**Three-phase servo voltage stabilizer, 30 kVA**

**Who needs it, and why**
- Workshops, clinics and small factories on weak four-wire mains. Voltage sags and rises by the hour, and each phase does so by itself. Machines stall or burn out.

**Electrical targets**
- Output: 380/220 V, 50 Hz, within 3%; 30 kVA, with unequal phases.
- Supply: 280 to 430 V between lines. Full load from 342 V up, half load at 280 V.
- A supply step of 10% is corrected within 1 s.
- Losses at full load under 1 kW.
- The load is cut off if any phase of the output strays more than 20%. It returns by itself, once the voltage has been right for at least 3 s.
- After overheating, everything behind the protection stays dead until someone resets it.
- Fault current at the site: up to 5 kA.

**Place and handling**
- Indoors, up to 40 °C, running day and night. Shut cabinet IP20; insulation test 1,500 V.
- At most 520 mm wide, 700 mm deep and 1,050 mm high, over everything that sticks out.
- At most 140 kg; it rolls on a smooth floor.
- A failed phase is exchanged on site; no assembly lifted for that exceeds 35 kg.
- The door opens at least 100°.
- All three input voltages are readable at once, and any output line voltage on request.

**What it connects to**
- Two five-core cables of 16 mm², 25 mm in diameter, from below.
- Site earth lug for an M8 stud.
- Replaceable switchgear fits 35 mm rail, EN 60715.

**Making it**
- 1,500 a year.
- The maker is a sheet-metal and transformer-winding shop. Its sheet work ends at 1.6 mm, and its moulds must open in one straight pull, without slides.

---

**What the mains ask for**

30 kVA at 380 V is 45.6 A a phase. At 342 V the supply must give about 51 A for that, and I allow 52 A with losses. To lift 280 V to the lower limit of 369 V, the stabilizer must add 24% of the output voltage. To bring 430 V down to 391 V, it must take off 10%. The range is lopsided, and each phase needs its own correction.

**Correct the difference, not the whole load**

The plain way is a variable autotransformer in the line, with a carbon brush that carries 52 A. A brush may hardly be thicker than two turns, or it shorts too many of them. Mine is 33 x 2.8 mm, or 0.92 cm², and would carry 56 A/cm².

So I put a compensating transformer in series with each phase: 64 turns in the line and 304 turns fed from the regulator. The brush then carries 52 x 64/304 = 10.9 A, or 11.8 A/cm². The series winding is five wires of 1.9 mm, 14.2 mm² in all, at 3.7 A/mm².

**Two brushes, because of the one second**

The regulator is a toroid with 190 turns between neutral and line, so a turn gives 220/190 = 1.16 V. Turns lie 1° apart on the brush track. With one brush and a fixed tap, a 10% step takes 90° of travel, which is 1.5 s at the motor's 60°/s. With a two-ended arm on two half windings, both brushes shift the voltage, and 45° or 0.75 s is enough.

Each half has 176 turns, and the left lies 64 turns above the right. At ±85° the brushes therefore see 234 turns one way and 106 the other: 271 V and 123 V, or 26% boost and 12% buck. Without that offset they would see 170 turns both ways. The same boost would then need a higher transformer ratio and 15 A in the brushes.

The regulator core, 67 x 48 mm in section, works at 1.7 T, and so does the compensating core of 34 x 72 mm at full boost.

**Three shelves, one a phase**

One motor for three stacked regulators is simpler, but it cannot correct phases that sag separately. Three regulators of 238 mm in a row need 714 mm, more than the width or the depth allows. All phases on one tray would weigh about 90 kg.

So each phase has a shelf of its own, 210 mm above the next, with both rings, board, fan and terminal strip. A shelf weighs about 30 kg. It slides in from the rear on runners, and bolts to the front uprights and down at the rear.

**The arm and its brushes**

A bought 12 V gear motor of 10 rpm and 1 N m hangs inside the regulator's bore, where it adds no height. Each brush hangs on a bronze leaf, 0.61 mm thick, and presses with 4.9 N new and 3.1 N after 2.5 mm of wear. Friction is about 2 x 4.9 N x 0.099 m x 0.25 = 0.24 N m, a quarter of the motor's rating.

The arm is moulded phenolic, which insulates the shaft. A dog on it works two limit switches, which cut and brake the motor before a brush leaves its winding. Since the arm never turns round fully, flexible leads do, and slip rings are not needed.

**Getting 730 W out**

I calculate 730 W of loss at full load from 342 V. About 1.7 m² of cabinet wall at 6 W/m²K sheds 10 W/K, so a closed box would run some 70 K above the room. Each shelf gets a 120 mm fan. About 100 m³/h carries 32 W/K, so 243 W warm the air by 8 K. It leaves by side slots 4 mm wide and under the lid.

**When something goes wrong**

The three boards' relays hold two contactors, one for the load and one for the regulators. Wrong voltage drops both, and they close again 5 s after it is right. Until then each regulator hangs on 100 ohm: the peak of 430 V mains, 351 V to neutral, drives 3.5 A at most.

Heat needs a reset by hand, so any board's thermal trip fires the shunt release of a separate feed breaker. The main breaker is rated for 6 kA.

**A frame that carries iron**

The heavy rack stands on four angles of 1.52 mm sheet, welded to two base rails over the castors. The shell around it is 1.21 mm, its lid 0.91 mm, and its screwed side and rear panels 0.76 mm. Each upright ends in a lifting ear under the lid. Four castors carry 31 kg each on average on a smooth floor. If one hangs free at a door sill, the two on a diagonal carry 63 kg each. That would overload castors for 50 kg by a quarter, so mine are rated for 75 kg.

The breaker is worked with the door open. A clear polycarbonate guard, the switchgear plate, a grille and two lane covers therefore stand between that hand and the live brush gear.

The site cables rise through two M40 glands in a raised box on the floor. Their phase and neutral cores end in eight brass tunnels with a bore of 7 mm, for a ferrule of 6.2 mm. Four meters and a selector on the door show three inputs at once and one output line voltage.

**How 1,500 a year get made**

Frame, shelves and panels are laser cut or punched, then folded; no form tools are needed. Moulds pay for the repeated insulating parts: 9,000 end forms, 4,500 arms and 6,000 bezels a year. All of them part in one pull; the terminal housings have their pockets open to the back for that. Brush holders are slices of one finned aluminium extrusion, and the leaves are stamped. Rings are wound in house, and the compensating ring's centre is poured epoxy, so that its bolt presses resin and no turn.

Motors, fans, switchgear, meters, latch, castors and glands are bought.

**Order of assembly**

1. Weld and coat the frame; bolt on the castors.
2. Build and wire each shelf at the bench, slide it in, bolt it and add its fan.
3. Fit grille, clear guard, switchgear plate and fuse rail; lay the looms from the open sides.
4. Equip the door at the bench, hang it, and join its loom and earth strap.
5. Test earth, fit lid and panels, test their earth too, then the insulation, and trim each phase.

**Check against the brief**

- Output within 3%: the turns give about 372 V from 280 V at half load, and 385 V from 430 V. The board's dead band is to be tested with the trimmer on its longer lead.
- 30 kVA with unequal phases: provided for by three separate drives; the heat run is to be tested.
- 10% step in 1 s: 0.75 s at the motor's no-load speed; to be tested.
- Losses under 1 kW: 730 W calculated; to be tested.
- Cut-off at 20%: designed for 246 V and 184 V, which is +12% and -16%. Return after 5 s. Both to be tested; no board has run yet.
- Dead after overheating until reset: the open feed breaker shuts off load, regulators and controls. The series windings lie ahead of it and stay live until the main breaker is opened. To be tested.
- Fault current 5 kA: the main breaker is rated for 6 kA; how the contactor and windings behind it stand a short circuit is to be tested.
- 40 °C room: I estimate 99 °C in the compensating winding, 31 K under its switch. The regulator reaches 73 °C, only 12 K under its own. To be tested. How long brushes and gear motors last, running day and night, isn't shown yet; a wear run must tell.
- IP20: met with the door shut; the gap under the lid is 8 mm, and the opening in the middle of a fan's finger guard at most 9.4 mm, both too narrow for the 12 mm test finger.
- 1,500 V: to be tested. Bare live metal is laid out 5.5 mm or more from earth.
- Size: met, within 520 x 700 x 1,050 mm. With castors swivelled outward and the selector's knob, it is 472 x 623 x 940 mm.
- Mass and rolling: met on a smooth floor, about 125 kg on castors, of the 140 kg allowed. I had aimed at 108 kg, the figure in the specification, and am 16% over it; copper and iron are the reason. The specification must be corrected before release.
- Assembly under 35 kg: met, 30 kg a shelf.
- Door 100°: met, 114°.
- Meters, cables, M8 earth and 35 mm rail: met, by four meters and a selector, glands for 22 to 32 mm on cables of 25 mm, bores of 7 mm for ferrules of 6.2 mm, an M8 stud and rails EN 60715.
- Sheet to 1.6 mm and straight-pull moulds: met; the thickest sheet metal is 1.52 mm, and no mould needs a slide.

Weak spots remain. The door has no interlock, so the inner guards alone protect whoever works the breaker. This stays open: with the door open, every gap must be tried with the test finger before release, and a guard added wherever it reaches live metal. Trimming a phase or changing brushes means taking off a side panel. Trimming is done live, beside bare brush gear, so a safe way to trim is missed. Each board's trimmer must move to the door side of the inner guards; that costs a longer lead, which may pick up interference. The trimmer's place there, the lead's way through the guards and its screening have still to be worked out.

The model below doesn't have this change yet; it must be in it before I release the cabinet.

design.py (build123d, millimetres) builds the pieces and their assembly, and ends with product, the parts list, where each made piece names the folder of its shop programs. Its other words: bodies: what moves as one, the first standing still; joins: how the copies of a body hold; joints: a tree, each at 0 in the pose drawn; after: joints that move first; holds_by: the pair that keeps a setting, or hand, or load; stops: copies that meet at the end of a range; followers: pushed along until they touch; order: each copy with the way it comes from, and how far; show: about six seconds of the product at work; yearly: how many are made in a year; spec: the ratings, loads, sizes and flows of such a product; drives: what moves each axis; tools: tool points with their payload; harnesses: wires and cables with their ends, holds and runs, cut to length. Part 1 of 6:

FILE: design.py
"""Three-phase servo voltage stabilizer, 30 kVA: three toroidal regulators with compensating transformers in a floor cabinet."""

from collections import namedtuple
from math import acos, cos, degrees, radians, sin, tan

from build123d import *


# ---------------------------------------------------------------- ratings
LINE_VOLTS, PHASE_VOLTS, AMPS, HZ = 380, 220, 45.6, 50
INPUT_AMPS = 52  # at full load from 342 V; below that the load is derated
SWEEP = 85  # the brush arm, each way from mid travel; clockwise from above it boosts
# The regulator's two halves overlap only in part and are wound on past line and neutral. So it boosts by 26% and bucks by 12%, as the input range asks.
REGULATOR_TURNS, REGULATOR_WIRE, TURN_PITCH = 176, 1.35, 1  # in each half; the pitch is in degrees
LINE_TURNS, HALF_OFFSET = 190, 64  # from neutral to line, at 1.68 T; and by which the left half lies above the right
PRIMARY_TURNS, SERIES_TURNS, RING_WIRE, SERIES_STRANDS = 304, 64, 1.9, 5  # 1.7 T at full travel; 3.9 and 3.7 A/mm2 at most
BOOST, TURN_VOLTS = SERIES_TURNS / PRIMARY_TURNS, PHASE_VOLTS / LINE_TURNS
BRUSH_AMPS = INPUT_AMPS * BOOST
BRUSH_VOLTS = TURN_VOLTS * (HALF_OFFSET + 2 * SWEEP / TURN_PITCH)  # at full travel, which lifts 280 V between lines to 372 V at half load
ARC_AMPS = 8.5  # in the regulator's most loaded turns, anywhere in the rating; 5.9 A/mm2
FEED_AMPS = 9.5  # the feed breaker's setting; a shelf draws 9.2 A at most, at the derated load from 290 V
CONTROL_VA, CONTROL_TURNS, CONTROL_WIRES = 12, (1760, 208), (0.16, 0.45)  # the secondary is tapped in its middle

# ---------------------------------------------------------------- sheet and holes
THIN, SHEET, STOUT = 0.91, 1.21, 1.52  # 20, 18 and 16 gauge; inside bend radius one thickness
RELIEF = 1.5  # slot beside a flange that ends inside its blank
CORNER_GAP = 0.2
FINE_PILOT, SMALL_PILOT, PILOT = 2.3, 2.7, 3.2  # for tapping screws 2.9, 3.5 and 4.2
TAPPING_CLEAR = 5
CLEAR = {3: 3.4, 4: 4.5, 5: 5.5, 6: 6.6, 8: 9}
PITCH = {3: 0.5, 4: 0.7, 5: 0.8, 6: 1, 8: 1.25}
CLINCH_HOLE, WELD_NUT_HOLE, STANDOFF_D = 8.7, 8, 4.2  # self-clinching nut M6, weld nut M6 DIN 929, standoff M3
LOCK_T, SPRING_WASHER = 0.8, {3: (3.1, 6.2, 0.8), 4: (4.1, 7.6, 0.9), 6: (6.1, 11.8, 1.6)}  # serrated washers, and split washers pressed flat
DRAFT, PIN_DRAFT = 1, 0.6  # moulded walls and holes
EDGE = 0.5  # chamfer on turned ends

# ---------------------------------------------------------------- gear motor, limit switch and fan as sold
GEAR_MOTOR_SPUR_D = 37  # gearbox diameter
GEAR_MOTOR_SPUR_GEARS = 26.5  # gearbox length
GEAR_MOTOR_SPUR_CAN = 34.5  # motor diameter
GEAR_MOTOR_SPUR_CAN_L = 30.8  # motor length behind the gearbox
GEAR_MOTOR_SPUR_OFF = 7  # shaft from the gearbox's middle
GEAR_MOTOR_SPUR_SHAFT = 6  # shaft diameter
GEAR_MOTOR_SPUR_FLAT = 5.5  # shaft over its flat
GEAR_MOTOR_SPUR_SHAFT_L = 21  # shaft's end from the front
GEAR_MOTOR_SPUR_FLAT_L = 12  # length of the flat
GEAR_MOTOR_SPUR_BOSS = 12  # boss round the shaft, diameter
GEAR_MOTOR_SPUR_BOSS_H = 6  # boss height
GEAR_MOTOR_SPUR_RING = 31  # circle of the six M3 threads, diameter
MICROSWITCH_L = 27.8  # body length
MICROSWITCH_H = 15.9  # body height
MICROSWITCH_T = 10.3  # body thickness
MICROSWITCH_HOLE = 3.1  # mounting holes
MICROSWITCH_HX = 22.2  # holes' distance along the body
MICROSWITCH_HY = 10.3  # holes' distance across the body
MICROSWITCH_PLUNGER = 6.3  # plunger's place along the body, from its middle
MICROSWITCH_FREE = 10.75  # plunger's top above the body's middle, free
MICROSWITCH_TAB = 4.8  # width of the push-on terminals
MICROSWITCH_TAB_T = 0.5  # terminals' thickness
MICROSWITCH_TAB_L = 8  # terminals' length
MICROSWITCH_HINGE = -11.5  # lever's hinge along the body, from its middle
MICROSWITCH_TILT = 6.89  # lever's slope when free
MICROSWITCH_SWING = 6.8  # lever's full swing
MICROSWITCH_LEVER = 25  # lever's length from its hinge to the roller's axis
MICROSWITCH_ROLLER = 4.8  # roller's diameter
FAN_MAINS_S = 120  # side of the square frame
FAN_MAINS_T = 38  # depth of the frame
FAN_MAINS_P = 105  # pitch of the four screw holes
FAN_MAINS_HOLE = 4.3  # screw hole
FAN_MAINS_FL = 5  # thickness of each of the two flanges
FAN_MAINS_BORE = 115  # air duct's inner diameter
FAN_MAINS_HUB = 64  # rotor hub's diameter
FAN_MAINS_BLADES = 5  # blades
FAN_MAINS_ARMS = 3  # struts that hold the motor
FAN_MAINS_ARM = 5  # depth of the struts
FAN_MAINS_WIRE = 1.7  # lead's outer diameter

# ---------------------------------------------------------------- cabinet
WIDTH, DEPTH = 460, 590
BODY_Z, BODY_H = 90, 824
BODY_TOP = BODY_Z + BODY_H
FRONT = -DEPTH / 2
STILE, SILL, HEAD = 28, 40, 28  # the frame beside, under and over the door
POST_SIDE = 40
REVEAL, DOOR_LIP = 18, 14  # a shelf passes between the rear posts' lips
SIDE_STEP, SIDE_LIP = 10, 20
TOP_FLANGE, RAIL_LIP, RAIL_RETURN = 40, 12, 14
OPENING_W, OPENING_D = WIDTH - 2 * STILE, DEPTH - 2 * POST_SIDE
OPENING_H = BODY_H - SILL - HEAD
OPENING_Z = BODY_Z + SILL + OPENING_H / 2
FLOOR_Z = BODY_Z + SHEET
BASE_RAIL_X, BASE_RAIL_W, BASE_RAIL_H, BASE_RAIL_L, BASE_RAIL_WINDOW = 125, 101, 30, 524, (64, 300)
UPRIGHT, REAR_UPRIGHT_LEG, UPRIGHT_X = 30, 20, WIDTH / 2 - TOP_FLANGE
UPRIGHT_Z, UPRIGHT_TOP = FLOOR_Z + STOUT, 900
# With the lid off, the cabinet is lifted by an ear on each upright, on slings of 1 m or more.
EAR_W, EAR_TOP, EAR_CORNER, SHACKLE_HOLE, SHACKLE_Z = 25, 937, 8, 10, 924
UPRIGHT_SLOT, UPRIGHT_SLOT_RISE = (22, 8), 14  # for a cable tie, over each shelf

LID_W, LID_D, LID_H = WIDTH + 2, DEPTH + 2, 18
SPACER_D, SPACER_BORE, SPACER_H = 14, 8, 25
SPACER_X, SPACER_Y = 194, 265
LID_TOP = BODY_TOP + SPACER_H + THIN

PANEL_T, PANEL_GAP, PANEL_FOLD, PANEL_NOTCH = 0.76, 1.5, 12, 2.5  # 22 gauge
PANEL_H = OPENING_H - 2 * PANEL_GAP
PANEL_ROWS = [-339, -113, 113, 339]  # screws, from the opening's middle
SIDE_SCREW, REAR_SCREW = 10, 9  # from the opening's edge
VENT_L, VENT_W, VENT_PITCH, VENT_ROWS, VENT_Z = 30, 4, 10, 46, 430
VENT_COLUMNS = [-190, -150, 150, 190]
EARTH_AT, STRAP_AT = (-50, -235), (-80, -190)  # studs on the floor

# ---------------------------------------------------------------- the site cables come up through the floor, under the terminals
GLAND_BOX, GLAND_BOX_AT, GLAND_BOX_LAP = (140, 80, 50), (45, -225), 4  # raised, so that a cable of 25 bends under it on a radius of 115
GLAND_D, GLAND_HOLE, GLAND_PITCH, GLAND_THREAD_L, GLAND_NUT = 40, 40.4, 68, 14, (50, 9.5)  # M40 x 1.5, EN 62444; the locknut's flats and height
GLAND_FLATS, GLAND_HEX, GLAND_NECK, GLAND_H, GLAND_DOME = 53, 11, (46, 30), 46, 8  # the neck's diameter and height
GLAND_BORE, GLAND_SEAL, GLAND_DISC = 32, (39, 12), 1  # a disc shuts the seal until a cable is fitted

# ---------------------------------------------------------------- castors
CASTOR_X, CASTOR_Y = 176, 250
CASTOR_PLATE, CASTOR_HOLES, CASTOR_T = (92, 64), (74, 45), 2.5
WHEEL_D, WHEEL_W, WHEEL_HUB, TRAIL, AXLE_D = 75, 28, 38, 22, 8
RACE_D, RACE_H, CROWN_H, AXLE_HEAD = 52, 6, 10, (14, 2.5)
CASTOR_TURNS = [32, 24, 180, 180]  # from trailing straight back, toward +x

# ---------------------------------------------------------------- door
DOOR_GAP, DOOR_T = 3, 13  # the flange swings 1 clear of the post
DOOR_W, DOOR_H = OPENING_W - 2 * DOOR_GAP, OPENING_H - 2 * DOOR_GAP
DOOR_SWING = 114
BUSH_D, BUSH_L, BUSH_CHAMFER, HINGE_THREAD = 12, 20, 1.5, 6
PIN_D, PIN_TIP, PIN_HEAD_D, PIN_HEAD_H, PIN_HOLE = 4.8, 9, 9, 5, 5
PIN_THREAD_L, PIN_RELIEF, PIN_SLOT = BUSH_L - 1, (4.6, 2), (1.2, 2)  # relief: diameter, width; slot: width, depth
HINGE_IN = SHEET + BUSH_D / 2
HINGE_X, HINGE_Y = HINGE_IN - DOOR_W / 2, FRONT + HINGE_IN
BUFFER_X, BUFFER_ROWS = 195.5, [-280, 280]
DOOR_STUD = (-150, 172)  # for the earth strap

METER_X, METER_TOP, METER_PITCH = -107, 813, 70.5
METER_Z = [METER_TOP - k * METER_PITCH for k in range(4)]
BEZEL_W, BEZEL_H, BEZEL_RIM, BEZEL_PROUD, BEZEL_FLANGE = 85, 45, 4.5, 3, 1.5
CUTOUT_PLAY, BEZEL_FILLET = 0.4, 0.5
FENCE_L, FENCE_T, FENCE_H = 10, 1, 3  # four ribs round the meter, behind the door
METER_W, METER_H, METER_DROP = 80, 65, 10  # the case's middle lies under the window's
METER_FACE = -SHEET - BEZEL_FLANGE
DIAL, METER_BACK, BARREL_END = METER_FACE - 6, METER_FACE - 13.5, -42
BARREL_D, BARREL_DROP, METER_STUD_X, METER_STUD_L, METER_STUD_ROOT = 48, 17, 12, 10, 5
GUARD_W, GUARD_H, GUARD_T = 38, 14, 12  # over the studs
METER_NUT_H, METER_LUG_T, GUARD_SLOT, GUARD_SOCKET_L = 3, 0.8, (6, 9), 4  # a ring lug lies between two nuts, and leaves by a slot
NEEDLE_DROP, SCALE_R, SCALE_ANGLE = 28, 38, 90
CLAMP_L, CLAMP_W, CLAMP_T, CLAMP_X = 46, 24, 3, 49  # one each side of a meter
CLAMP_NOSE, HEEL_X, HEEL_T, HEEL_L = 14, 7, 2.4, 20  # from the stud
LAMP_X, LAMP_D = -41, 8
LAMP_L, LAMP_PINS = 18, 5
SELECTOR_Z, SELECTOR_STEP, KNOB_D, KNOB_H = 521, 45, 24, 18
SELECTOR_D, SELECTOR_L, SELECTOR_SHAFT, SELECTOR_BUSH, SELECTOR_PEG, PEG_D = 32, 22, 14, 10, 9.5, 2.8
SELECTOR_LUG_R, SELECTOR_LUG_L, SELECTOR_COVER_L = 12, 6, 9.5
LATCH_X, LATCH_Z = 151, 501  # the spindle
LATCH_W, LATCH_H, LATCH_T, LATCH_DROP = 28, 87, 7, 18.5
HANDLE_W, HANDLE_L, HANDLE_PIVOT, HANDLE_LIFT = 17, 65.5, 5, 35
TUB_W, TUB_H, TUB_T, TUB_SCREWS = 23, 78, 11, [-26, -46]
CAM_DEPTH, CAM_T, CAM_REACH = REVEAL + SHEET + 0.1, 2.5, 45

# ---------------------------------------------------------------- shelves, one a phase; places from a shelf's middle
SHELF_W, SHELF_D, SHELF_H, SHELF_Y = 370, 412, 25, 47
SHELF_Z = [580, 370, 160]  # phases A, B, C
SHELF_BOLT_X, SHELF_BOLT_DROP, SHELF_BOLT_HOLE = 173, 14, 8
RACK_FRONT, RACK_BACK = SHELF_Y - SHELF_D / 2 - STOUT, SHELF_Y + SHELF_D / 2
RACK_D = RACK_BACK - RACK_FRONT
# A shelf slides in from the rear on two runners, up to the front uprights. Its foot is bolted down through slots, which take up the frame's scatter.
RUNNER_W, RUNNER_H, RUNNER_L = 20, 16, 428
SHELF_FOOT, FOOT_BOLT, FOOT_SLOT = 18, (176, SHELF_D / 2 + 10), (10, 8)
RUNNER_Y = SHELF_D / 2 + SHELF_FOOT - RUNNER_L / 2
SLING_HOLE, SLING_GRID = 12, (330, 370)  # for four hooks; a shelf weighs 30 kg with all that is on it
STIFFENER_Y, STIFFENER_L, STIFFENER_W, STIFFENER_H, STIFFENER_BRIM = 14, 360, 36, 20, 14
BEARER_W, BEARER_SPAN = 44, (48, 202)  # under the compensating transformer, from the stiffener to the rear flange
REGULATOR_AT, COMPENSATOR_AT = (-60, -70), (78, 94)
CONTROL_AT, SAMPLE_AT, BOARD_AT, WIRE_HOLE_AT = (125, -106), (125, -176), (117, -2), (163, -60)
STRIP_AT, FUSE_AT, INSULATOR_AT = (-122, 134), (-66, 176), (166, 150)
GROMMET_D, LOOM_GROMMET_D, GROMMET_WALL, GROMMET_LIP = 20, 25, 2, 1.5  # holes in the sheet; the grille's lets the control loom's plugs through

# ---------------------------------------------------------------- regulator
CORE_RI, CORE_RO, CORE_H = 48, 115, 48
FORM_WALL, FORM_PLAY, FORM_TAPER, FORM_GAP = 2.5, 0.5, 0.35, 0.4
RIM_R, RIM_RAMP, RIM_H, RIM_FALL = 82.5, 4, 1.5, 1  # the form's raised rim, under the brush track; the grooves run out on its two slopes
RIM_LAND_R = CORE_RO - 1.5  # the rim bears on the core outside this
GROOVE_R, GROOVE_DEPTH = 0.75, 0.3  # a round groove for each turn
OUTER_BUILD, FACE_BUILD, BORE_BUILD = 1.5, 2.5, 3  # one layer outside, two in the bore
RIM_BUILD = 1.1  # what stands out of the grooves
COIL_R = CORE_RO + FORM_WALL + OUTER_BUILD
COIL_H = CORE_H + 2 * (FORM_WALL + RIM_H + RIM_BUILD)
COIL_CORNER = 2.5
TRACK = (RIM_R - 0.5, COIL_R - COIL_CORNER)  # its radii
PAD_FREE, PLATE_PAD_FREE = 12, 3  # 30 Shore A
PAD_T, PLATE_PAD_T = 11, 2.9  # squeezed; the pads are drawn free, into their coils
COIL_Z, TRACK_Z = PAD_T + COIL_H / 2, PAD_T + COIL_H  # above the shelf
PLATE_Z = COIL_Z + CORE_H / 2 + FORM_WALL + FACE_BUILD + PLATE_PAD_T
PLATE_D, PLATE_T, PLATE_SINK, PLATE_SINK_D = 150, 6, 2.5, 6.5
PLATE_BORE, PLATE_WIRE_D = GEAR_MOTOR_SPUR_BOSS + 0.3, 8
PLATE_TOP = PLATE_Z + PLATE_T
PADS, PAD_D = 6, 30  # under the lower rim; the fan's air passes between them
PLATE_PAD = (2 * CORE_RI + 2, PLATE_D - 2)  # bore and outside
TIE_BOLT_GRID, PLATE_WIRE_HOLE = (60, 40), (-36, 0)
# Bore and outside of the insulating tubes that limit the pads' squeeze. The four tie sleeves stand 0.4 inside the coil's bore, and centre it on the motor.
TIE_SLEEVE = (6.5, 12)
COIL_EXIT_D, COIL_EXIT_Z = 3, 16  # the turns part where the leads leave: the taps under the coil's middle, the links over it
# Angles round the coil. The halves lie about 0 and 180 degrees; a link joins one end of each to the turn of like voltage in the other.
HALF_END = REGULATOR_TURNS * TURN_PITCH / 2
NEUTRAL_TAP, LINE_TAP = (middle - (LINE_TURNS - HALF_OFFSET) * TURN_PITCH / 2 for middle in (360, 180))
COIL_LINKS = [(middle + HALF_END, middle + 180 - HALF_END + HALF_OFFSET * TURN_PITCH) for middle in (0, 180)]
THERMAL_ANGLE, THERMAL_W, THERMAL_T, THERMAL_L = 325, 8, 4, 20  # on turns that carry the whole feed at full load, on the side away from the fan
THERMAL_PINS, THERMAL_PIN_L, THERMAL_BEND = 4, 7, 45  # its sleeved leads are bent away from the hot, live winding
TAPE_W, TAPE_T = 12, 0.3

# ---------------------------------------------------------------- brush drive; heights from the track
MOTOR_SHAFT_D, MOTOR_OFF = GEAR_MOTOR_SPUR_SHAFT, GEAR_MOTOR_SPUR_OFF
MOTOR_FLAT, MOTOR_L = GEAR_MOTOR_SPUR_FLAT - MOTOR_SHAFT_D / 2, GEAR_MOTOR_SPUR_GEARS + GEAR_MOTOR_SPUR_CAN_L
HUB_D, HUB_FLANGE_D, HUB_FLANGE_T, HUB_SPIGOT, HUB_SCREW_Y, HUB_SET_Z = 16, 32, 5, 10, 11, 16
HUB_BORE, HUB_SPIGOT_H, SPIGOT_PLAY = MOTOR_SHAFT_D + 0.03, 4, 0.2
HUB_Z = PLATE_TOP - TRACK_Z + 0.5
ARM_Z, ARM_T, ARM_R, ARM_W = 32, 8, 61.5, 34
ARM_TOP = ARM_Z + ARM_T
ARM_SCREWS = [27, 40]
DOG_R, DOG_DWELL, DOG_RAMP_X, DOG_H = 56, 10, 57, 22  # it holds a limit switch down, which brakes the motor before a brush leaves its half winding
MAST_AT, MAST_D, MAST_H, MAST_PILOT = (-11.5, 10.5), 12, 50, (3.7, 13)  # carries the brush leads' clip high over the brush holders
LEAF_T, LEAF_W, LEAF_ROOT, LEAF_KNEE, LEAF_TIP, LEAF_BEND, LEAF_CORNER = 0.61, 20, 20, 63, 93, 2.5, 1.5
LEAF_FREE = 10  # degrees that the knee is bent further than it sits: 6 mm at the brush, at 0.72 N/mm
HOLDER_RI, HOLDER_RO, HOLDER_W, HOLDER_T, HOLDER_WEB, PROFILE_R = 80, 116, 48, 6, 8, 0.6
HOLDER_SCREW, HOLDER_THREAD_L = (86, 5.5), 10
FINS, FIN_T, FIN_H, FIN_PITCH = 3, 2, 9, 5  # on each side of the leaf
BRUSH_R, BRUSH_W, BRUSH_T, BRUSH_H = sum(TRACK) / 2, 33, 2.8, 26  # 10.6 A/cm2 at full load from 380 V, 11.8 from 342 V; under two pitches thick
BRUSH_OUT = 14  # the holder's outer corner sinks 9.2 as the leaf goes slack, so it stays off the track even without a brush
BRUSH_SCREW_X, BRUSH_SCREW_Z, BRUSH_PLATE_H, BRUSH_PLATE_CORNER = 8, 20, 11, 1.5
HOLDER_TOP = BRUSH_H + HOLDER_T
LIMIT_HOLES = [(s * MICROSWITCH_HX / 2, -s * MICROSWITCH_HY / 2) for s in (-1, 1)]
LIMIT_COMMON, LIMIT_TABS = -9, [4.5, -1.5]
DIODE_X, DIODE_Y, DIODE_LEAD, DIODE_LEG = MICROSWITCH_L / 2 + MICROSWITCH_TAB_L + 2, sum(LIMIT_TABS) / 2, 0.8, 7
DIODE_PITCH = LIMIT_TABS[0] - LIMIT_TABS[1] + MICROSWITCH_TAB_T + DIODE_LEAD
DIODE_STEP = 1.4  # two anodes lie side by side on the normally open tab
LIMIT_R, LIMIT_ANGLE = 40, 82  # the middle of a switch; its roller is on the dwell at full travel

# ---------------------------------------------------------------- compensating transformer
# Each layer's outside: inner radius, outer radius, height at the bore and at the outside, corner radius.
# The turns crowd toward the bore, so the faces slope. Bare copper fills 0.65 of the room at most.
RING_CORE = (39, 73, 72, 72)
RING_WRAP = (38, 74, 74, 74, 2)
RING_PRIMARY = (31.5, 77.5, 87, 80.5, 6.5)  # three layers in the bore, two outside
RING_BARRIER = (31, 78, 88, 81.5, 7)
RING_SERIES = (22.5, 81.5, 104, 87, 11)  # four layers in the bore, two outside
RING_EXIT_D, RING_EXIT_ANGLE = 8, 180  # the layers part for the primary's leads
SERIES_START, SERIES_END, SERIES_EXIT_Z = 75, 160, -24  # the series winding's leads: angles, and height from the ring's middle
RING_Z = 56.5  # its middle; the lowest turns lie 6 over the shelf
POT_D, POT_H = 76, 104  # the resin centre's foot, and its level top
LARGE_WASHER = (8.4, 24, 2)  # ISO 7093; the bolt's 5 kN, at 8 N m, press the resin with 13 MPa
PROTECTOR_ANGLE, PROTECTOR_Z = 250, 15  # from the ring's middle

# ---------------------------------------------------------------- control transformer (EI 57), sampling transformer, fuse and board
EI, EI_STACK = 57, 24
EI_LEG, EI_H = EI / 6, EI * 5 / 6
BOBBIN_PLAY, BOBBIN_WALL, BOBBIN_L, BOBBIN_FLANGE = 0.4, 1, 28, 8
BOBBIN_W, BOBBIN_D = 2 * EI_LEG + BOBBIN_PLAY + 2 * BOBBIN_WALL, EI_STACK + BOBBIN_PLAY + 2 * BOBBIN_WALL
CHAMBER, CONTROL_BUILD = (BOBBIN_L - 3 * BOBBIN_WALL) / 2, 6.5
TAG_W, TAG_T, TAG_L, TAG_PITCH, TAG_ROOT = 2, 0.5, 6, 6, BOBBIN_D / 2 + CONTROL_BUILD
PRIMARY_TAGS = [(s * TAG_PITCH, BOBBIN_WALL + TAG_T / 2) for s in (-1, 1)]
SECONDARY_TAGS = [(s * TAG_PITCH, BOBBIN_L - BOBBIN_WALL - TAG_T / 2) for s in (-1, 0, 1)]
SAMPLE_EI, SAMPLE_STACK, SAMPLE_STRAP_T, SAMPLE_SCREW, SAMPLE_END = 30, 12, 0.6, 20, 24  # as sold
SAMPLE_TAG_TIP, SAMPLE_PRIMARY, SAMPLE_SECONDARY = 15, [(s * 5, 7) for s in (-1, 1)], [(s * 5, 18) for s in (-1, 0, 1)]
FUSE_D, FUSE_L, FUSE_CAP, FUSE_Z = 5.2, 20, 5, 16.5  # IEC 60127, 5 x 20
FUSE_BASE, FUSE_TAG_L, FUSE_GRIP = (26, 11, 10), 4, 0.3
FUSE_WELL, FUSE_SEAT = 7, 3  # the holder's screw lies sunk, 5.5 from the live clips
STRAP_SCREW, STRAP_END, STRAP_LIP = 38, 45, 7
BOARD_W, BOARD_H, BOARD_T, BOARD_HOLES, BOARD_Z = 110, 110, 1.6, (100, 100), 69
STANDOFF_L, BOARD_CORNER, BOARD_HOLE_D = 10, 2, 3.2
# Each header on the board: its middle, the way from its first pin to its last, pins, pitch (JST XH; JST VH with the middle pin left out).
BOARD_PLUGS = {"thermal": (-49, -38, 270, 2, 2.5), "sample": (-38, -49, 0, 3, 2.5), "supply": (-25, -49, 0, 3, 2.5), "motor": (49, -39, 90, 2, 2.5),
               "bus out": (49, -26.5, 90, 5, 2.5), "bus in": (49, -10, 270, 5, 2.5), "release": (14, 48, 0, 2, 2.5), "relay": (48, 23, 90, 2, 7.92)}
BRACKET_W, BRACKET_H, BRACKET_FOOT, BRACKET_SCREW = 116, 127, 32, (26, -24)
HORN_W, HORN_L, HORN_Z, HORN_SCREW = 26, 84, TRACK_Z + ARM_TOP + MAST_H, (-46, -74)  # on the bracket, for the brush leads' fixed clip

# ---------------------------------------------------------------- switchgear
GEAR_Z, GEAR_W, GEAR_H, GEAR_FOLD, GEAR_BOLT_Z = 460, 366, 150, 12, 55  # passes the door opening
GEAR_FACE = RACK_FRONT - SHEET
DEVICE_X, POLE_PITCH = 128, 17.8
DIN_L, DIN_H, DIN_PITCH, DIN_SEAT = 84, 7.5, 25, 5.5  # rail EN 60715, 35 x 7.5
FUSE_RAIL_Z, FUSE_RAIL_L = 290, 370
# Width, height, depth of the shoulders, height and depth of the nose, poles; depths from the rail's face.
BREAKER = (53.4, 85, 44, 45, 68, 3)
CONTACTOR = (60, 114, 78, 68, 108, 3)
FEED_CONTACTOR = (45, 58, 51, 35, 73, 3)
FEED_BREAKER = (45, 80, 62, 45, 75, 3)
FUSE_TERMINAL = (8, 60, 40, 36, 52, 1)
NEUTRAL_BLOCK = (51, 44, 24, 14, 28, 6)
END_STOP = (8, 45, 20, 20, 28, 0)
MOUTH_L, COIL_MOUTH_DEPTH, WELL_IN, WELL_DEPTH = 12, 14, 9, 6
SMALL_MOUTH, TAP_STEP = 4, 8  # a twin terminal clamps its small lead in a chamber of its own, before the large one
FEED_COIL_DEPTH, RELEASE_DEPTH, AUXILIARY_DEPTH = 6, 10, 20
FEED_BUTTON, FEED_DIAL, FEED_KNOB_Y = (14, 12, 3), (9, 2), 10  # on the feed breaker's nose
MAGNET_DEPTH = 36  # the contactor's base, under its contact housing
TOGGLE_THROW = 60
RESISTOR, RESISTOR_FOOT, RESISTOR_HOLES, RESISTOR_CORE, RESISTOR_LEADS = (50, 14, 16), (10, 8, 2.4), (39.7, 21.4), (11, 52), 5  # as sold
RESISTOR_Z = [226, 203, 180]  # the starting resistors lie on the grille, under the fuse rail

# ---------------------------------------------------------------- terminals: a block for the site's cables, and a strip on each shelf
WAYS, STRIP_WAYS, WAY_PITCH = 8, 6, 17
TUNNEL_W, TUNNEL_L, TUNNEL_H, TUNNEL_BORE, TUNNEL_AXIS, TUNNEL_SCREW = 10, 26, 14, 7, 5.5, 7  # for 16 mm2
TUNNEL_FLOOR, TUNNEL_SCREW_L = TUNNEL_AXIS - TUNNEL_BORE / 2, 10
POCKET_PLAY, POCKET_H = 1, TUNNEL_H + 0.2  # the draft takes half of the play
BLOCK_W, BLOCK_H, BLOCK_BACK, BLOCK_EAR_T, BLOCK_CORNER = 38, 24, 6, 6, 2
BLOCK_WALL, BLOCK_HOLE, BLOCK_EAR = 3.5, 9.5, 16  # beyond the last way
# Length of the body, distance of the fixing screws, length over the ears.
BLOCK_SIZES = {ways: [ways * WAY_PITCH + 2 * beyond for beyond in (BLOCK_WALL, BLOCK_HOLE, BLOCK_EAR)] for ways in (WAYS, STRIP_WAYS)}
BLOCK_SCREW, STRIP_SCREW = BLOCK_SIZES[WAYS][1] / 2, BLOCK_SIZES[STRIP_WAYS][1] / 2
NEUTRAL_X = -0.75 * WAY_PITCH  # two of the neutral block's poles stand under the neutral terminals
STRIP_POLES = [(n - (STRIP_WAYS - 1) / 2) * WAY_PITCH for n in range(STRIP_WAYS)]
FERRULES = {1.5: 2.1, 2.5: 2.6, 4: 3.2, 10: 4.9, 16: 6.2}  # DIN 46228-4: mm2 and outside diameter
# A strip's poles from front to rear, each with the ferrule in its inner and its outer mouth. Every mouth takes one wire.
STRIP_MOUTHS = {"P1": (2.5, 2.5), "P2": (2.5, 2.5), "OUT": (10, 10), "FEED": (2.5, 2.5), "STAR": (2.5, 4), "CONTROL": (1.5, 1.5)}

# ---------------------------------------------------------------- fans
# Each blows about 100 m3/h of outside air over its shelf, to the side slots and the gap under the lid. The stream meets the compensating ring
# left of its middle, and most of it goes on past that flank, over and under the regulator.
# At full load the compensating windings, class F, lose 115 W from a supply of 380 V and 145 W from one of 342 V, and are calculated to rise 47 and 59 K.
# The regulator loses 21 W in copper, 15 in iron and 11 from the brushes; its 0.1 m2 rise 22 to 33 K at 25 to 15 W/m2K, with the air 5 K warm.
# In a room of 40 C the two stay 31 and 12 K under their thermal switches.
FAN_X, FAN_Z = 35, 65  # on a shelf
GASKET, GASKET_FREE, GASKET_T = (FAN_MAINS_BORE, 135), 8, 5.5  # bore and outside; drawn free, into the fan's frame
FAN_STEP = SHELF_Y + SHELF_D / 2 - (DEPTH / 2 - REVEAL - GASKET_T - FAN_MAINS_T)  # from the shelf's rear edge to the fan's outlet
FAN_PLATE_W, FAN_PLATE_H, FAN_PLATE_CORNER, FAN_FOOT, FAN_FOOT_SCREW = 128, 129, 5, 22, 54  # the earth lug's barrel reaches past the plate's edge
FAN_BOSS, FAN_TAB, FAN_TAB_PITCH, FAN_TAB_Z = (16, 4, 12), (2.8, 7, 0.5), 8, 8  # its two push-on tabs, so that it is changed without rewiring
FINGER_WIRE, FINGER_RINGS, FINGER_PITCH, FINGER_RISE = 1.6, 9, 6.5, 2.5  # the wire guard over each inlet, as sold

# ---------------------------------------------------------------- clear guard, grille and lane covers, which keep a hand at the breaker from the live brush gear
GUARD_NARROW = 330  # between the shelves' bolts
CLEAR_GUARD, CLEAR_GUARD_SCREWS, CLEAR_GUARD_STEP = (538, UPRIGHT_TOP), [625, 740, 855], 610  # heights
CLEAR_GUARD_T, CLEAR_GUARD_CORNER, CLEAR_GUARD_HOLE = 3, 5, 6  # the holes let the sheet grow when warm
GRILLE_FOLD, GRILLE_FACE, GRILLE_EAR, GRILLE_CORNER = 10, RACK_FRONT - THIN, 15, 3
GRILLE_PITCH, GRILLE_GRID, GRILLE_VENT_Z = 38, (8, 3), 326  # its slots lie above the lowest brush gear
GRILLE_SPAN, GRILLE_SCREWS = (163, 382), [205, 325]
COVER_W, COVER_H = 28, OPENING_H - 10  # shuts the lane between a front upright and its side panel
COVER_X, COVER_Y = UPRIGHT_X + COVER_W / 2, RACK_FRONT + 2 * STOUT
POWER_PASS, STAR_PASS, FEED_PASS = 553, 342, 235  # heights of the grommets by which the leads pass it

# ---------------------------------------------------------------- wires
# All are fine-stranded. Those that carry the load, flex with an arm or lie on a shelf by its windings have silicone, for 180 C; the others have PVC.
POWER_WIRE, WINDING_WIRE, FUSED_WIRE, SHELF_WIRE = "10 mm2 silicone", "2.5 mm2 silicone", "0.5 mm2 silicone", "AWG22 silicone"
STAR_WIRE, FEED_WIRE, CONTROL_WIRE, COIL_WIRE = (f"{section} mm2 600 V" for section in (4, 2.5, 1.5, 0.75))
METER_WIRE, SIGNAL_WIRE, STRAP_WIRE = "0.5 mm2 flex 600 V", "AWG22 flex", "6 mm2 flex"
RESISTOR_WIRE, SWITCH_WIRE = "1.5 mm2 PTFE", "AWG22 PTFE"  # the starting resistors come with these
PHASE_NAMES, PHASE_COLOURS = "ABC", ["yellow", "green", "red"]
BUS = [("GND", "black"), ("GREEN", "white"), ("YELLOW", "grey"), ("RED", "pink"), ("TRIP", "violet")]  # nets and colours, from pin 1
STAR_AMPS, START_AMPS, FUSED_AMPS, COIL_AMPS, METER_AMPS = 15, 3.6, 0.35, 0.12, 0.01
SUPPLY_AMPS, SAMPLE_AMPS, MOTOR_AMPS, RELEASE_AMPS, LAMP_AMPS = 0.45, 0.005, 0.45, 0.3, 0.015
POWER_PITCH, LEAD_PITCH = 8, 5  # of wires that are dressed side by side
INPUT_LINK_Z, OUTPUT_LINK_Z, TAP_Z, OUTPUT_TAP_Z, LINK_DEPTH = 392, 378, 540, 383, 58  # where wires cross the switchgear; the feed links from the rail's face
OVER_RAIL_Z, UNDER_RAIL_Z = 348, 232  # wires along the fuse rail
METER_LOOM_Y, METER_FORK = -235, 70  # the door's loom rises behind the middle of the meters, and forks so far under each
BRUSH_LOOP, DOOR_LOOP, STRAP_LOOP = 250, 285, 260  # free lengths across the joints
BULLET_AT, HEAT_PLUG_AT, LAMP_PLUG_AT = (160, -99, 3.5), (104, -78, 75), (56, 236, 22)  # plug pairs: on the top shelf, over the lowest, before the grille
SMALL_LUG, EARTH_LUG, POWER_LUG = (4.3, 8, 1.6, 14, 4.2), (6.4, 10, 1.7, 18, 5.5), (6.4, 12, 2, 22, 6.5)  # hole, palm width and thickness, reach, barrel
INSULATOR_D, INSULATOR_H, INSULATOR_WAIST, INSULATOR_THREAD_L = 24, 30, (30, 12), 10.5  # as sold
INPUT_LUG_TURNS = (155, -70)  # toward the series winding, and toward the lane

# ---------------------------------------------------------------- what holds the wires
# Nylon P-clips as sold: bundle, width and thickness of the band, hole.
NARROW_BAND, WIDE_BAND = (10, 1.2, 4.4), (12, 1.4, 5.3)
CLIP_SIZES = {"Chain clip": (3, *NARROW_BAND), "Bus clip": (6, *NARROW_BAND), "Lead clip": (7, *NARROW_BAND), "Brush clip": (8, *NARROW_BAND),
              "Feed clip": (8, *NARROW_BAND), "Twin clip": (12, *NARROW_BAND), "Conduit clip": (12, *NARROW_BAND), "Lane clip": (13, *WIDE_BAND)}
CLIP_NECK = 8  # from the bundle to the screw
RUNNER_CLIP_Y, BUS_CLIP_Y, RUNNER_CLIP_DROP = [-110, 0, 110], -65, 9  # screws in a runner's side, from its middle and its top
RISER_SCREW = 24  # from an upright's corner, where a driver passes the post's lip
POWER_RISER_Z, FEED_RISER_Z = [260, 395, 495], [245, 350, 480]  # clips on the front uprights, and on the rear left one
LOOM_Z, LOOM_EXIT_X, GRILLE_CLIP = 245, 135, (-100, 192)  # the control loom comes through the grille; the door's loom leaves it
SADDLE_BORE, SADDLE_W, SADDLE_BASE, SADDLE_T, SADDLE_EYE = 10, 8, 19, 3, 12  # with its foam tape
LOOM_STUD, LOOM_STAND = (-157, 350), 20  # the door's clip stands off on a stud, so that the loom swings clear of the door's flange
RISER_X, RISER_Z = -178, [420, 495]  # saddles that lead the loom up the door, past the contactor
# Bridges for cable ties, each between two slots that lie clear of the wires: place, and the angle of the bundle over it.
TIE_SLOT, TIE_SLOT_PITCH = (6, 2.5), 12
SHELF_TIES = {"mains front": (66, -55, 105), "mains middle": (-8, 62, 135), "mains rear": (-30, 112, 90), "fan": (-52, 192, 180),
              "board": (86, -66, 90), "motor": (101, -78, 0), "brush middle": (-50, 56, 180), "brush left": (-145, 56, 180), "coils": (160, -135, 90)}
GEAR_TIES = {"feed taps": (-82, 52, 270), "input taps": (82, 52, 270)}
GRILLE_TIES = {"meter taps": (60, OVER_RAIL_Z, 180), "star right": (-58, OVER_RAIL_Z, 180), "star middle": (-104, OVER_RAIL_Z, 180), "star left": (-140, OVER_RAIL_Z, 180),
               "loom right": (100, 241, 180), "loom middle": (42, 246, 180), "loom left": (-50, 243, 215), "chain right": (88, 258, 180), "chain left": (-20, 258, 180),
               "resistors": (-62, RESISTOR_Z[1], 180)}

UP = (Align.CENTER, Align.CENTER, Align.MIN)
DOWN = (Align.CENTER, Align.CENTER, Align.MAX)
SIDES, PHASES = (-1, 1), range(3)
CORNERS = [(sx, sy) for sy in SIDES for sx in SIDES]  # front left, front right, rear left, rear right


# ================================================================ sections
def left_of(heading):
    return Vector(-heading.Y, heading.X)


def folded(plane, points, t, radius=None):
    """Section of sheet that is bent along the points; the metal lies left of their way."""
    line = [Vector(*p) for p in points]
    ways = [(b - a).normalized() for a, b in zip(line, line[1:])]
    with BuildSketch(plane) as section:
        with BuildLine():
            for offset in (0, t):
                here = line[0] + left_of(ways[0]) * offset
                for corner, before, after in zip(line[1:], ways, ways[1:]):
                    outside = before.cross(after).Z > 0
                    setback = ((radius or t) + t * outside) * tan(acos(before.dot(after)) / 2)
                    start = corner - before * setback + left_of(before) * offset
                    Line(here, start)
                    here = corner + after * setback + left_of(after) * offset
                    TangentArc(start, here, tangent=before)
                Line(here, line[-1] + left_of(ways[-1]) * offset)
            for end in (0, -1):
                Line(line[end], line[end] + left_of(ways[end]) * t)
        make_face()
    return section.sketch


def outline(plane, corners):
    """A closed outline through (u, v) or, where the corner is rounded, (u, v, radius)."""
    with BuildSketch(plane) as section:
        Polygon(*[c[:2] for c in corners])
        for u, v, radius in (c for c in corners if len(c) == 3):
            fillet(section.vertices().sort_by_distance((u, v, 0))[0], radius)
    return section.sketch


def pan(length, width, height, t):
    """Sheet with its face on z = 0 and four flanges turned down, which meet corner to corner."""
    with BuildPart() as sheet:
        for plane, span, run in ((Plane.XZ, length, width), (Plane.YZ, width, length)):
            path = [(span / 2, -height), (span / 2, 0), (-span / 2, 0), (-span / 2, -height)]
            extrude(folded(plane, path, t), amount=run / 2 - 2 * t - CORNER_GAP, both=True)
            with BuildSketch(plane):
                with Locations(*[(s * (span - t) / 2, -height) for s in SIDES]):
                    Rectangle(t, height - 2 * t - CORNER_GAP, align=UP[1:])
            extrude(amount=run / 2 - t - CORNER_GAP, both=True)
    return sheet.part


def ring(bore, outside, height):
    with BuildPart() as part:
        Cylinder(outside / 2, height, align=UP)
        Hole(bore / 2)
    return part.part


def ring_layer(outer, inner=None):
    """A layer that is wound round a ring, about its middle plane."""
    with BuildPart() as layer:
        for sizes, mode in ((outer, Mode.ADD), (inner, Mode.SUBTRACT)):
            if sizes:
                r0, r1, h0, h1, *corner = sizes
                section = [(r0, -h0 / 2), (r1, -h1 / 2), (r1, h1 / 2), (r0, h0 / 2)]
                revolve(outline(Plane.XZ, [(r, z, *corner) for r, z in section]), axis=Axis.Z, mode=mode)
        if inner:
            with Locations(Rot(0, 0, RING_EXIT_ANGLE) * Location((outer[1], 0, 0), (0, 90, 0))):
                Hole(RING_EXIT_D / 2, outer[1] - inner[1] + 1)
    return layer.part


def tie_slots(bridges):
    """Two slots for a cable tie at each (x, y, way of the bundle)."""
    with BuildSketch() as slots:
        with Locations(*[Location((x, y), angle) for x, y, angle in bridges.values()]):
            with GridLocations(0, TIE_SLOT_PITCH, 1, 2):
                SlotOverall(*TIE_SLOT)
    return slots.sketch


def polar(radius, angle):
    return radius * cos(radians(angle)), radius * sin(radians(angle))


CASTOR_BOLTS = [(sx * CASTOR_X + i * CASTOR_HOLES[0] / 2, sy * CASTOR_Y + j * CASTOR_HOLES[1] / 2) for sx, sy in CORNERS for i, j in CORNERS]
RAIL_BOLTS = sorted((x, y) for x, y in CASTOR_BOLTS if abs(y) < CASTOR_Y)
FLOOR_BOLTS = [(x, y) for x, y in CASTOR_BOLTS if abs(y) > CASTOR_Y]
TIE_BOLTS = [(i * TIE_BOLT_GRID[0] / 2, j * TIE_BOLT_GRID[1] / 2) for i, j in CORNERS]
COIL_EXITS = [(tap, -COIL_EXIT_Z) for tap in (NEUTRAL_TAP, LINE_TAP)] + [(end, COIL_EXIT_Z) for link in COIL_LINKS for end in link]
THERMAL_LEADS = [Location((THERMAL_T / 2, s * THERMAL_PINS / 2, 0.6 - THERMAL_L / 2), (0, -THERMAL_BEND, 0)) for s in SIDES]
MOTOR_SCREWS = [(MOTOR_OFF + x, y) for x, y in (polar(GEAR_MOTOR_SPUR_RING / 2, a) for a in (0, 120, 240))]
LIMIT_PLACES = [Rot(flip, 0, 0) * Rot(0, 0, LIMIT_ANGLE) * Pos(LIMIT_R, 0) * Rot(180, 0, -90) for flip in (0, 180)]  # rollers outward
LIMIT_SCREWS = [tuple((place * Pos(hole)).position)[:2] for place in LIMIT_PLACES for hole in LIMIT_HOLES]
SHELF_SCREWS = [(CONTROL_AT[0], CONTROL_AT[1] + s * STRAP_SCREW) for s in SIDES] + [(BOARD_AT[0] + s * BRACKET_SCREW[0], BOARD_AT[1] + BRACKET_SCREW[1]) for s in SIDES]
STRIP_SCREWS = [(STRIP_AT[0], STRIP_AT[1] + s * STRIP_SCREW) for s in SIDES]
SAMPLE_SCREWS = [(SAMPLE_AT[0], SAMPLE_AT[1] + s * SAMPLE_SCREW) for s in SIDES]
RESISTOR_FEET = [(s * RESISTOR_HOLES[0] / 2, s * RESISTOR_HOLES[1] / 2) for s in SIDES]
BRUSH_HOLES = [Location((s * BRUSH_SCREW_X, 0, BRUSH_SCREW_Z), (90, 0, 0)) for s in SIDES]
FAN_TABS = [Pos(s * FAN_TAB_PITCH / 2, -FAN_MAINS_S / 2 - FAN_BOSS[1], FAN_TAB_Z) for s in SIDES]
INLETS = [Pos(-FAN_X, z + FAN_Z - OPENING_Z) * Rot(0, 0, 45) for z in SHELF_Z]  # on the rear panel; turned, so that their screws clear the fan

FAN_HOLES = [Pos(-i * FAN_MAINS_P / 2, j * FAN_MAINS_P / 2) for i, j in CORNERS]
WAY_X = [(k - (WAYS - 1) / 2) * WAY_PITCH for k in range(WAYS)]


# ================================================================ cabinet
def make_base():
    """Tray whose four walls are the sills; its underside is z = 0."""
    with BuildPart() as base:
        for plane, span, run in ((Plane.XZ, WIDTH, OPENING_D), (Plane.YZ, DEPTH, OPENING_W)):
            half = span / 2
            path = [(REVEAL - half, SILL), (-half, SILL), (-half, 0), (half, 0), (half, SILL), (half - REVEAL, SILL)]
            extrude(folded(plane, path, SHEET), amount=run / 2, both=True)
        Box(WIDTH - 4 * SHEET - 1, DEPTH - 4 * SHEET - 1, SHEET, align=UP)
        with Locations(*CASTOR_BOLTS):
            Hole(WELD_NUT_HOLE / 2, SHEET)
        with Locations((HINGE_X, HINGE_Y, SILL)):
            Hole(PIN_HOLE / 2, SHEET)
        with BuildSketch():
            with Locations(GLAND_BOX_AT):
                RectangleRounded(GLAND_BOX[0] - 2 * GLAND_BOX_LAP, GLAND_BOX[1] - 2 * GLAND_BOX_LAP, GLAND_BOX_LAP)
        extrude(amount=SHEET, mode=Mode.SUBTRACT)
    return base.part


def make_gland_box():
    """Welded over the opening in the floor; its top is z = 0."""
    blank = pan(*GLAND_BOX, SHEET)
    with BuildPart() as box:
        add(blank)
        with GridLocations(GLAND_PITCH, 0, 2, 1):
            Hole(GLAND_HOLE / 2)
    return box.part


def make_base_rail():
    """Angle that lies on the floor over two castors and carries two uprights."""
    with BuildPart() as rail:
        extrude(folded(Plane.XZ, [(0, BASE_RAIL_H), (0, 0), (BASE_RAIL_W, 0)], STOUT), amount=BASE_RAIL_L / 2, both=True)
        with Locations(*[(x - BASE_RAIL_X, y) for x, y in RAIL_BOLTS if x > 0]):
            Hole(WELD_NUT_HOLE / 2)
        with BuildSketch():
            with Locations((BASE_RAIL_W / 2, 0)):
                RectangleRounded(*BASE_RAIL_WINDOW, 10)
        extrude(amount=STOUT, mode=Mode.SUBTRACT)
    return rail.part


def make_left_post():
    """Front left and rear right corner, with a lip for the door or rear panel and one for the side panel."""
    angle = [(0, POST_SIDE), (0, 0), (STILE, 0)]
    neck = [(0, POST_SIDE - 3), (0, 0), (STILE - 3, 0)]
    lipped = [(SIDE_STEP, POST_SIDE + SIDE_LIP), (SIDE_STEP, POST_SIDE), *angle, (STILE, REVEAL), (STILE + DOOR_LIP, REVEAL)]
    runs = [(neck, 0, BODY_H), (angle, 0, SILL), (angle, BODY_H - HEAD, HEAD), (lipped, SILL + RELIEF, OPENING_H - 2 * RELIEF)]
    rows = [SILL + OPENING_H / 2 + z for z in PANEL_ROWS]
    with BuildPart() as post:
        for path, start, length in runs:
            extrude(folded(Plane.XY.offset(start), path, SHEET), amount=length, dir=(0, 0, 1))
        with Locations(*[Location((SIDE_STEP, POST_SIDE + SIDE_SCREW, z), (0, 90, 0)) for z in rows]):
            Hole(PILOT / 2, SHEET)
        with Locations(*[Location((STILE + REAR_SCREW, REVEAL, z), (90, 0, 0)) for z in rows]):
            Hole(PILOT / 2, SHEET)
    return post.part


def make_right_post():
    left = make_left_post()
    with BuildPart() as post:
        mirror(left, about=Plane.YZ)
    return post.part


def make_header():
    """Rail over the door and over the rear panel; its top flange closes the posts and carries the lid."""
    channel = [(TOP_FLANGE, 0), (0, 0), (0, -HEAD)]
    with BuildPart() as header:
        extrude(folded(Plane.YZ, [*channel, (REVEAL - 2, -HEAD)], SHEET), amount=OPENING_W / 2, both=True)
        extrude(folded(Plane.YZ, [*channel, (REVEAL, -HEAD), (REVEAL, -HEAD - RAIL_LIP)], SHEET), amount=OPENING_W / 2 - DOOR_LIP - 0.5, both=True)
        with Locations((0, TOP_FLANGE, 0)):
            Box(WIDTH - 2 * SHEET, TOP_FLANGE - 3, SHEET, align=(Align.CENTER, Align.MAX, Align.MAX))
        with Locations(*[(s * SPACER_X, DEPTH / 2 - SPACER_Y) for s in SIDES]):
            Hole(CLEAR[6] / 2 + 0.2, SHEET)
        with Locations((HINGE_X, HINGE_IN, -HEAD)):
            Hole(PIN_HOLE / 2, SHEET)
    return header.part


def make_top_rail():
    """Rail over a side panel; the uprights lap on its inner lip."""
    path = [(TOP_FLANGE, -RAIL_LIP), (TOP_FLANGE, 0), (0, 0), (0, -HEAD), (RAIL_RETURN, -HEAD)]
    with BuildPart() as rail:
        extrude(folded(Plane.XZ, path, SHEET), amount=OPENING_D / 2, both=True)
    return rail.part


def rack_angle(path, clip_rows):
    """An upright whose side, on x = 0, carries a riser's clips and rises past the top rail as a lifting ear."""
    with BuildPart() as angle:
        extrude(folded(Plane.XY, path, STOUT), amount=UPRIGHT_TOP - UPRIGHT_Z, dir=(0, 0, 1))
        with BuildSketch(Plane.YZ.shift_origin((0, UPRIGHT - EAR_W / 2, -UPRIGHT_Z))) as ear:
            with Locations((0, UPRIGHT_TOP)):
                Rectangle(EAR_W, EAR_TOP - UPRIGHT_TOP, align=UP[1:])
            fillet(ear.vertices().group_by(Axis.Y)[-1], EAR_CORNER)
            with Locations((0, SHACKLE_Z)):
                Circle(SHACKLE_HOLE / 2, mode=Mode.SUBTRACT)
        extrude(amount=STOUT)
        with Locations(*[Location((0, RISER_SCREW, z - UPRIGHT_Z), (0, 90, 0)) for z in clip_rows]):
            Hole(PILOT / 2)
    return angle.part


def make_left_upright():
    """Front left angle of the rack; shelves, switchgear plate and guards are fixed to its inward leg."""
    blank = rack_angle([(0, UPRIGHT), (0, 0), (UPRIGHT, 0)], POWER_RISER_Z)
    holes = [(SHELF_BOLT_HOLE, [z - SHELF_BOLT_DROP for z in SHELF_Z]), (CLEAR[6], [GEAR_Z + s * GEAR_BOLT_Z for s in SIDES]),
             (PILOT, [*GRILLE_SCREWS, *CLEAR_GUARD_SCREWS, FUSE_RAIL_Z])]
    with BuildPart() as upright:
        add(blank)
        with BuildSketch(Plane.XZ.shift_origin((UPRIGHT_X - SHELF_BOLT_X, 0, -UPRIGHT_Z))):
            for diameter, rows in holes:
                with Locations(*[(0, z) for z in rows]):
                    Circle(diameter / 2)
            with Locations(*[(0, z + UPRIGHT_SLOT_RISE) for z in SHELF_Z]):
                SlotOverall(*UPRIGHT_SLOT, rotation=90)
        extrude(amount=-STOUT, mode=Mode.SUBTRACT)
    return upright.part


def make_right_upright():
    left = make_left_upright()
    with BuildPart() as upright:
        mirror(left, about=Plane.YZ)
    return upright.part


def make_right_rear_upright():
    """Its second leg points outward, so that the shelves pass it."""
    return rack_angle([(0, UPRIGHT), (0, STOUT), (-REAR_UPRIGHT_LEG, STOUT)], FEED_RISER_Z)


def make_left_rear_upright():
    right = make_right_rear_upright()
    with BuildPart() as upright:
        mirror(right, about=Plane.YZ)
    return upright.part


def make_shelf_runner():
    """Angle that is welded inside two uprights, x = 0; a shelf slides on its top, z = 0, past the clips on its side. Its holes are symmetric, so it serves either side."""
    with BuildPart() as runner:
        extrude(folded(Plane.XZ, [(RUNNER_W, 0), (0, 0), (0, -RUNNER_H)], SHEET), amount=RUNNER_L / 2, both=True)
        with Locations(*[(UPRIGHT_X - STOUT - FOOT_BOLT[0], s * (FOOT_BOLT[1] - RUNNER_Y)) for s in SIDES]):
            Hole(WELD_NUT_HOLE / 2)
        with Locations(*[Location((0, y, -RUNNER_CLIP_DROP), (0, 90, 0)) for y in (*RUNNER_CLIP_Y, BUS_CLIP_Y, -BUS_CLIP_Y)]):
            Hole(PILOT / 2)
    return runner.part


def make_side_panel():
    """Its outer face is z = 0, y is up; top and bottom edges are folded in between the posts' lips."""
    half = PANEL_H / 2
    with BuildPart() as panel:
        extrude(folded(Plane.YZ, [(half, -PANEL_FOLD), (half, 0), (-half, 0), (-half, -PANEL_FOLD)], PANEL_T), amount=OPENING_D / 2 - SIDE_LIP - PANEL_GAP, both=True)
        Box(OPENING_D - 2 * PANEL_GAP, PANEL_H - 2 * PANEL_NOTCH, PANEL_T, align=DOWN)
        with BuildSketch():
            with Locations(*[(x, VENT_Z - OPENING_Z) for x in VENT_COLUMNS]):
                with GridLocations(0, VENT_PITCH, 1, VENT_ROWS):
                    SlotOverall(VENT_L, VENT_W)
            with Locations(*[(s * (OPENING_D / 2 - SIDE_SCREW), y) for s in SIDES for y in PANEL_ROWS]):
                Circle(TAPPING_CLEAR / 2)
        extrude(amount=-PANEL_T, mode=Mode.SUBTRACT)
    return panel.part


def make_rear_panel():
    """Its outer face is z = 0, y is up; the bottom edge is folded in between the lowest runners, and a round hole lets air in to each fan."""
    half = PANEL_H / 2
    with BuildPart() as panel:
        extrude(folded(Plane.YZ, [(half, 0), (-half, 0), (-half, -PANEL_FOLD)], PANEL_T), amount=UPRIGHT_X - STOUT - RUNNER_W - PANEL_GAP, both=True)
        with Locations((0, half, 0)):
            Box(OPENING_W - 2 * PANEL_GAP, PANEL_H - PANEL_NOTCH, PANEL_T, align=(Align.CENTER, Align.MAX, Align.MAX))
        with Locations(*[(s * (OPENING_W / 2 - REAR_SCREW), y) for s in SIDES for y in PANEL_ROWS]):
            Hole(TAPPING_CLEAR / 2)
        with Locations(*INLETS):
            Hole(FAN_MAINS_BORE / 2)
            with Locations(*FAN_HOLES):
                Hole(CLEAR[4] / 2)
    return panel.part


def make_lid():
    return pan(LID_W, LID_D, LID_H, THIN)


def make_lid_spacer():
    with BuildPart() as spacer:
        Cylinder(SPACER_D / 2, SPACER_H, align=UP)
        chamfer(spacer.edges().filter_by(GeomType.CIRCLE), EDGE)
        Hole(SPACER_BORE / 2)  # passes the flange of a weld stud M6
    return spacer.part
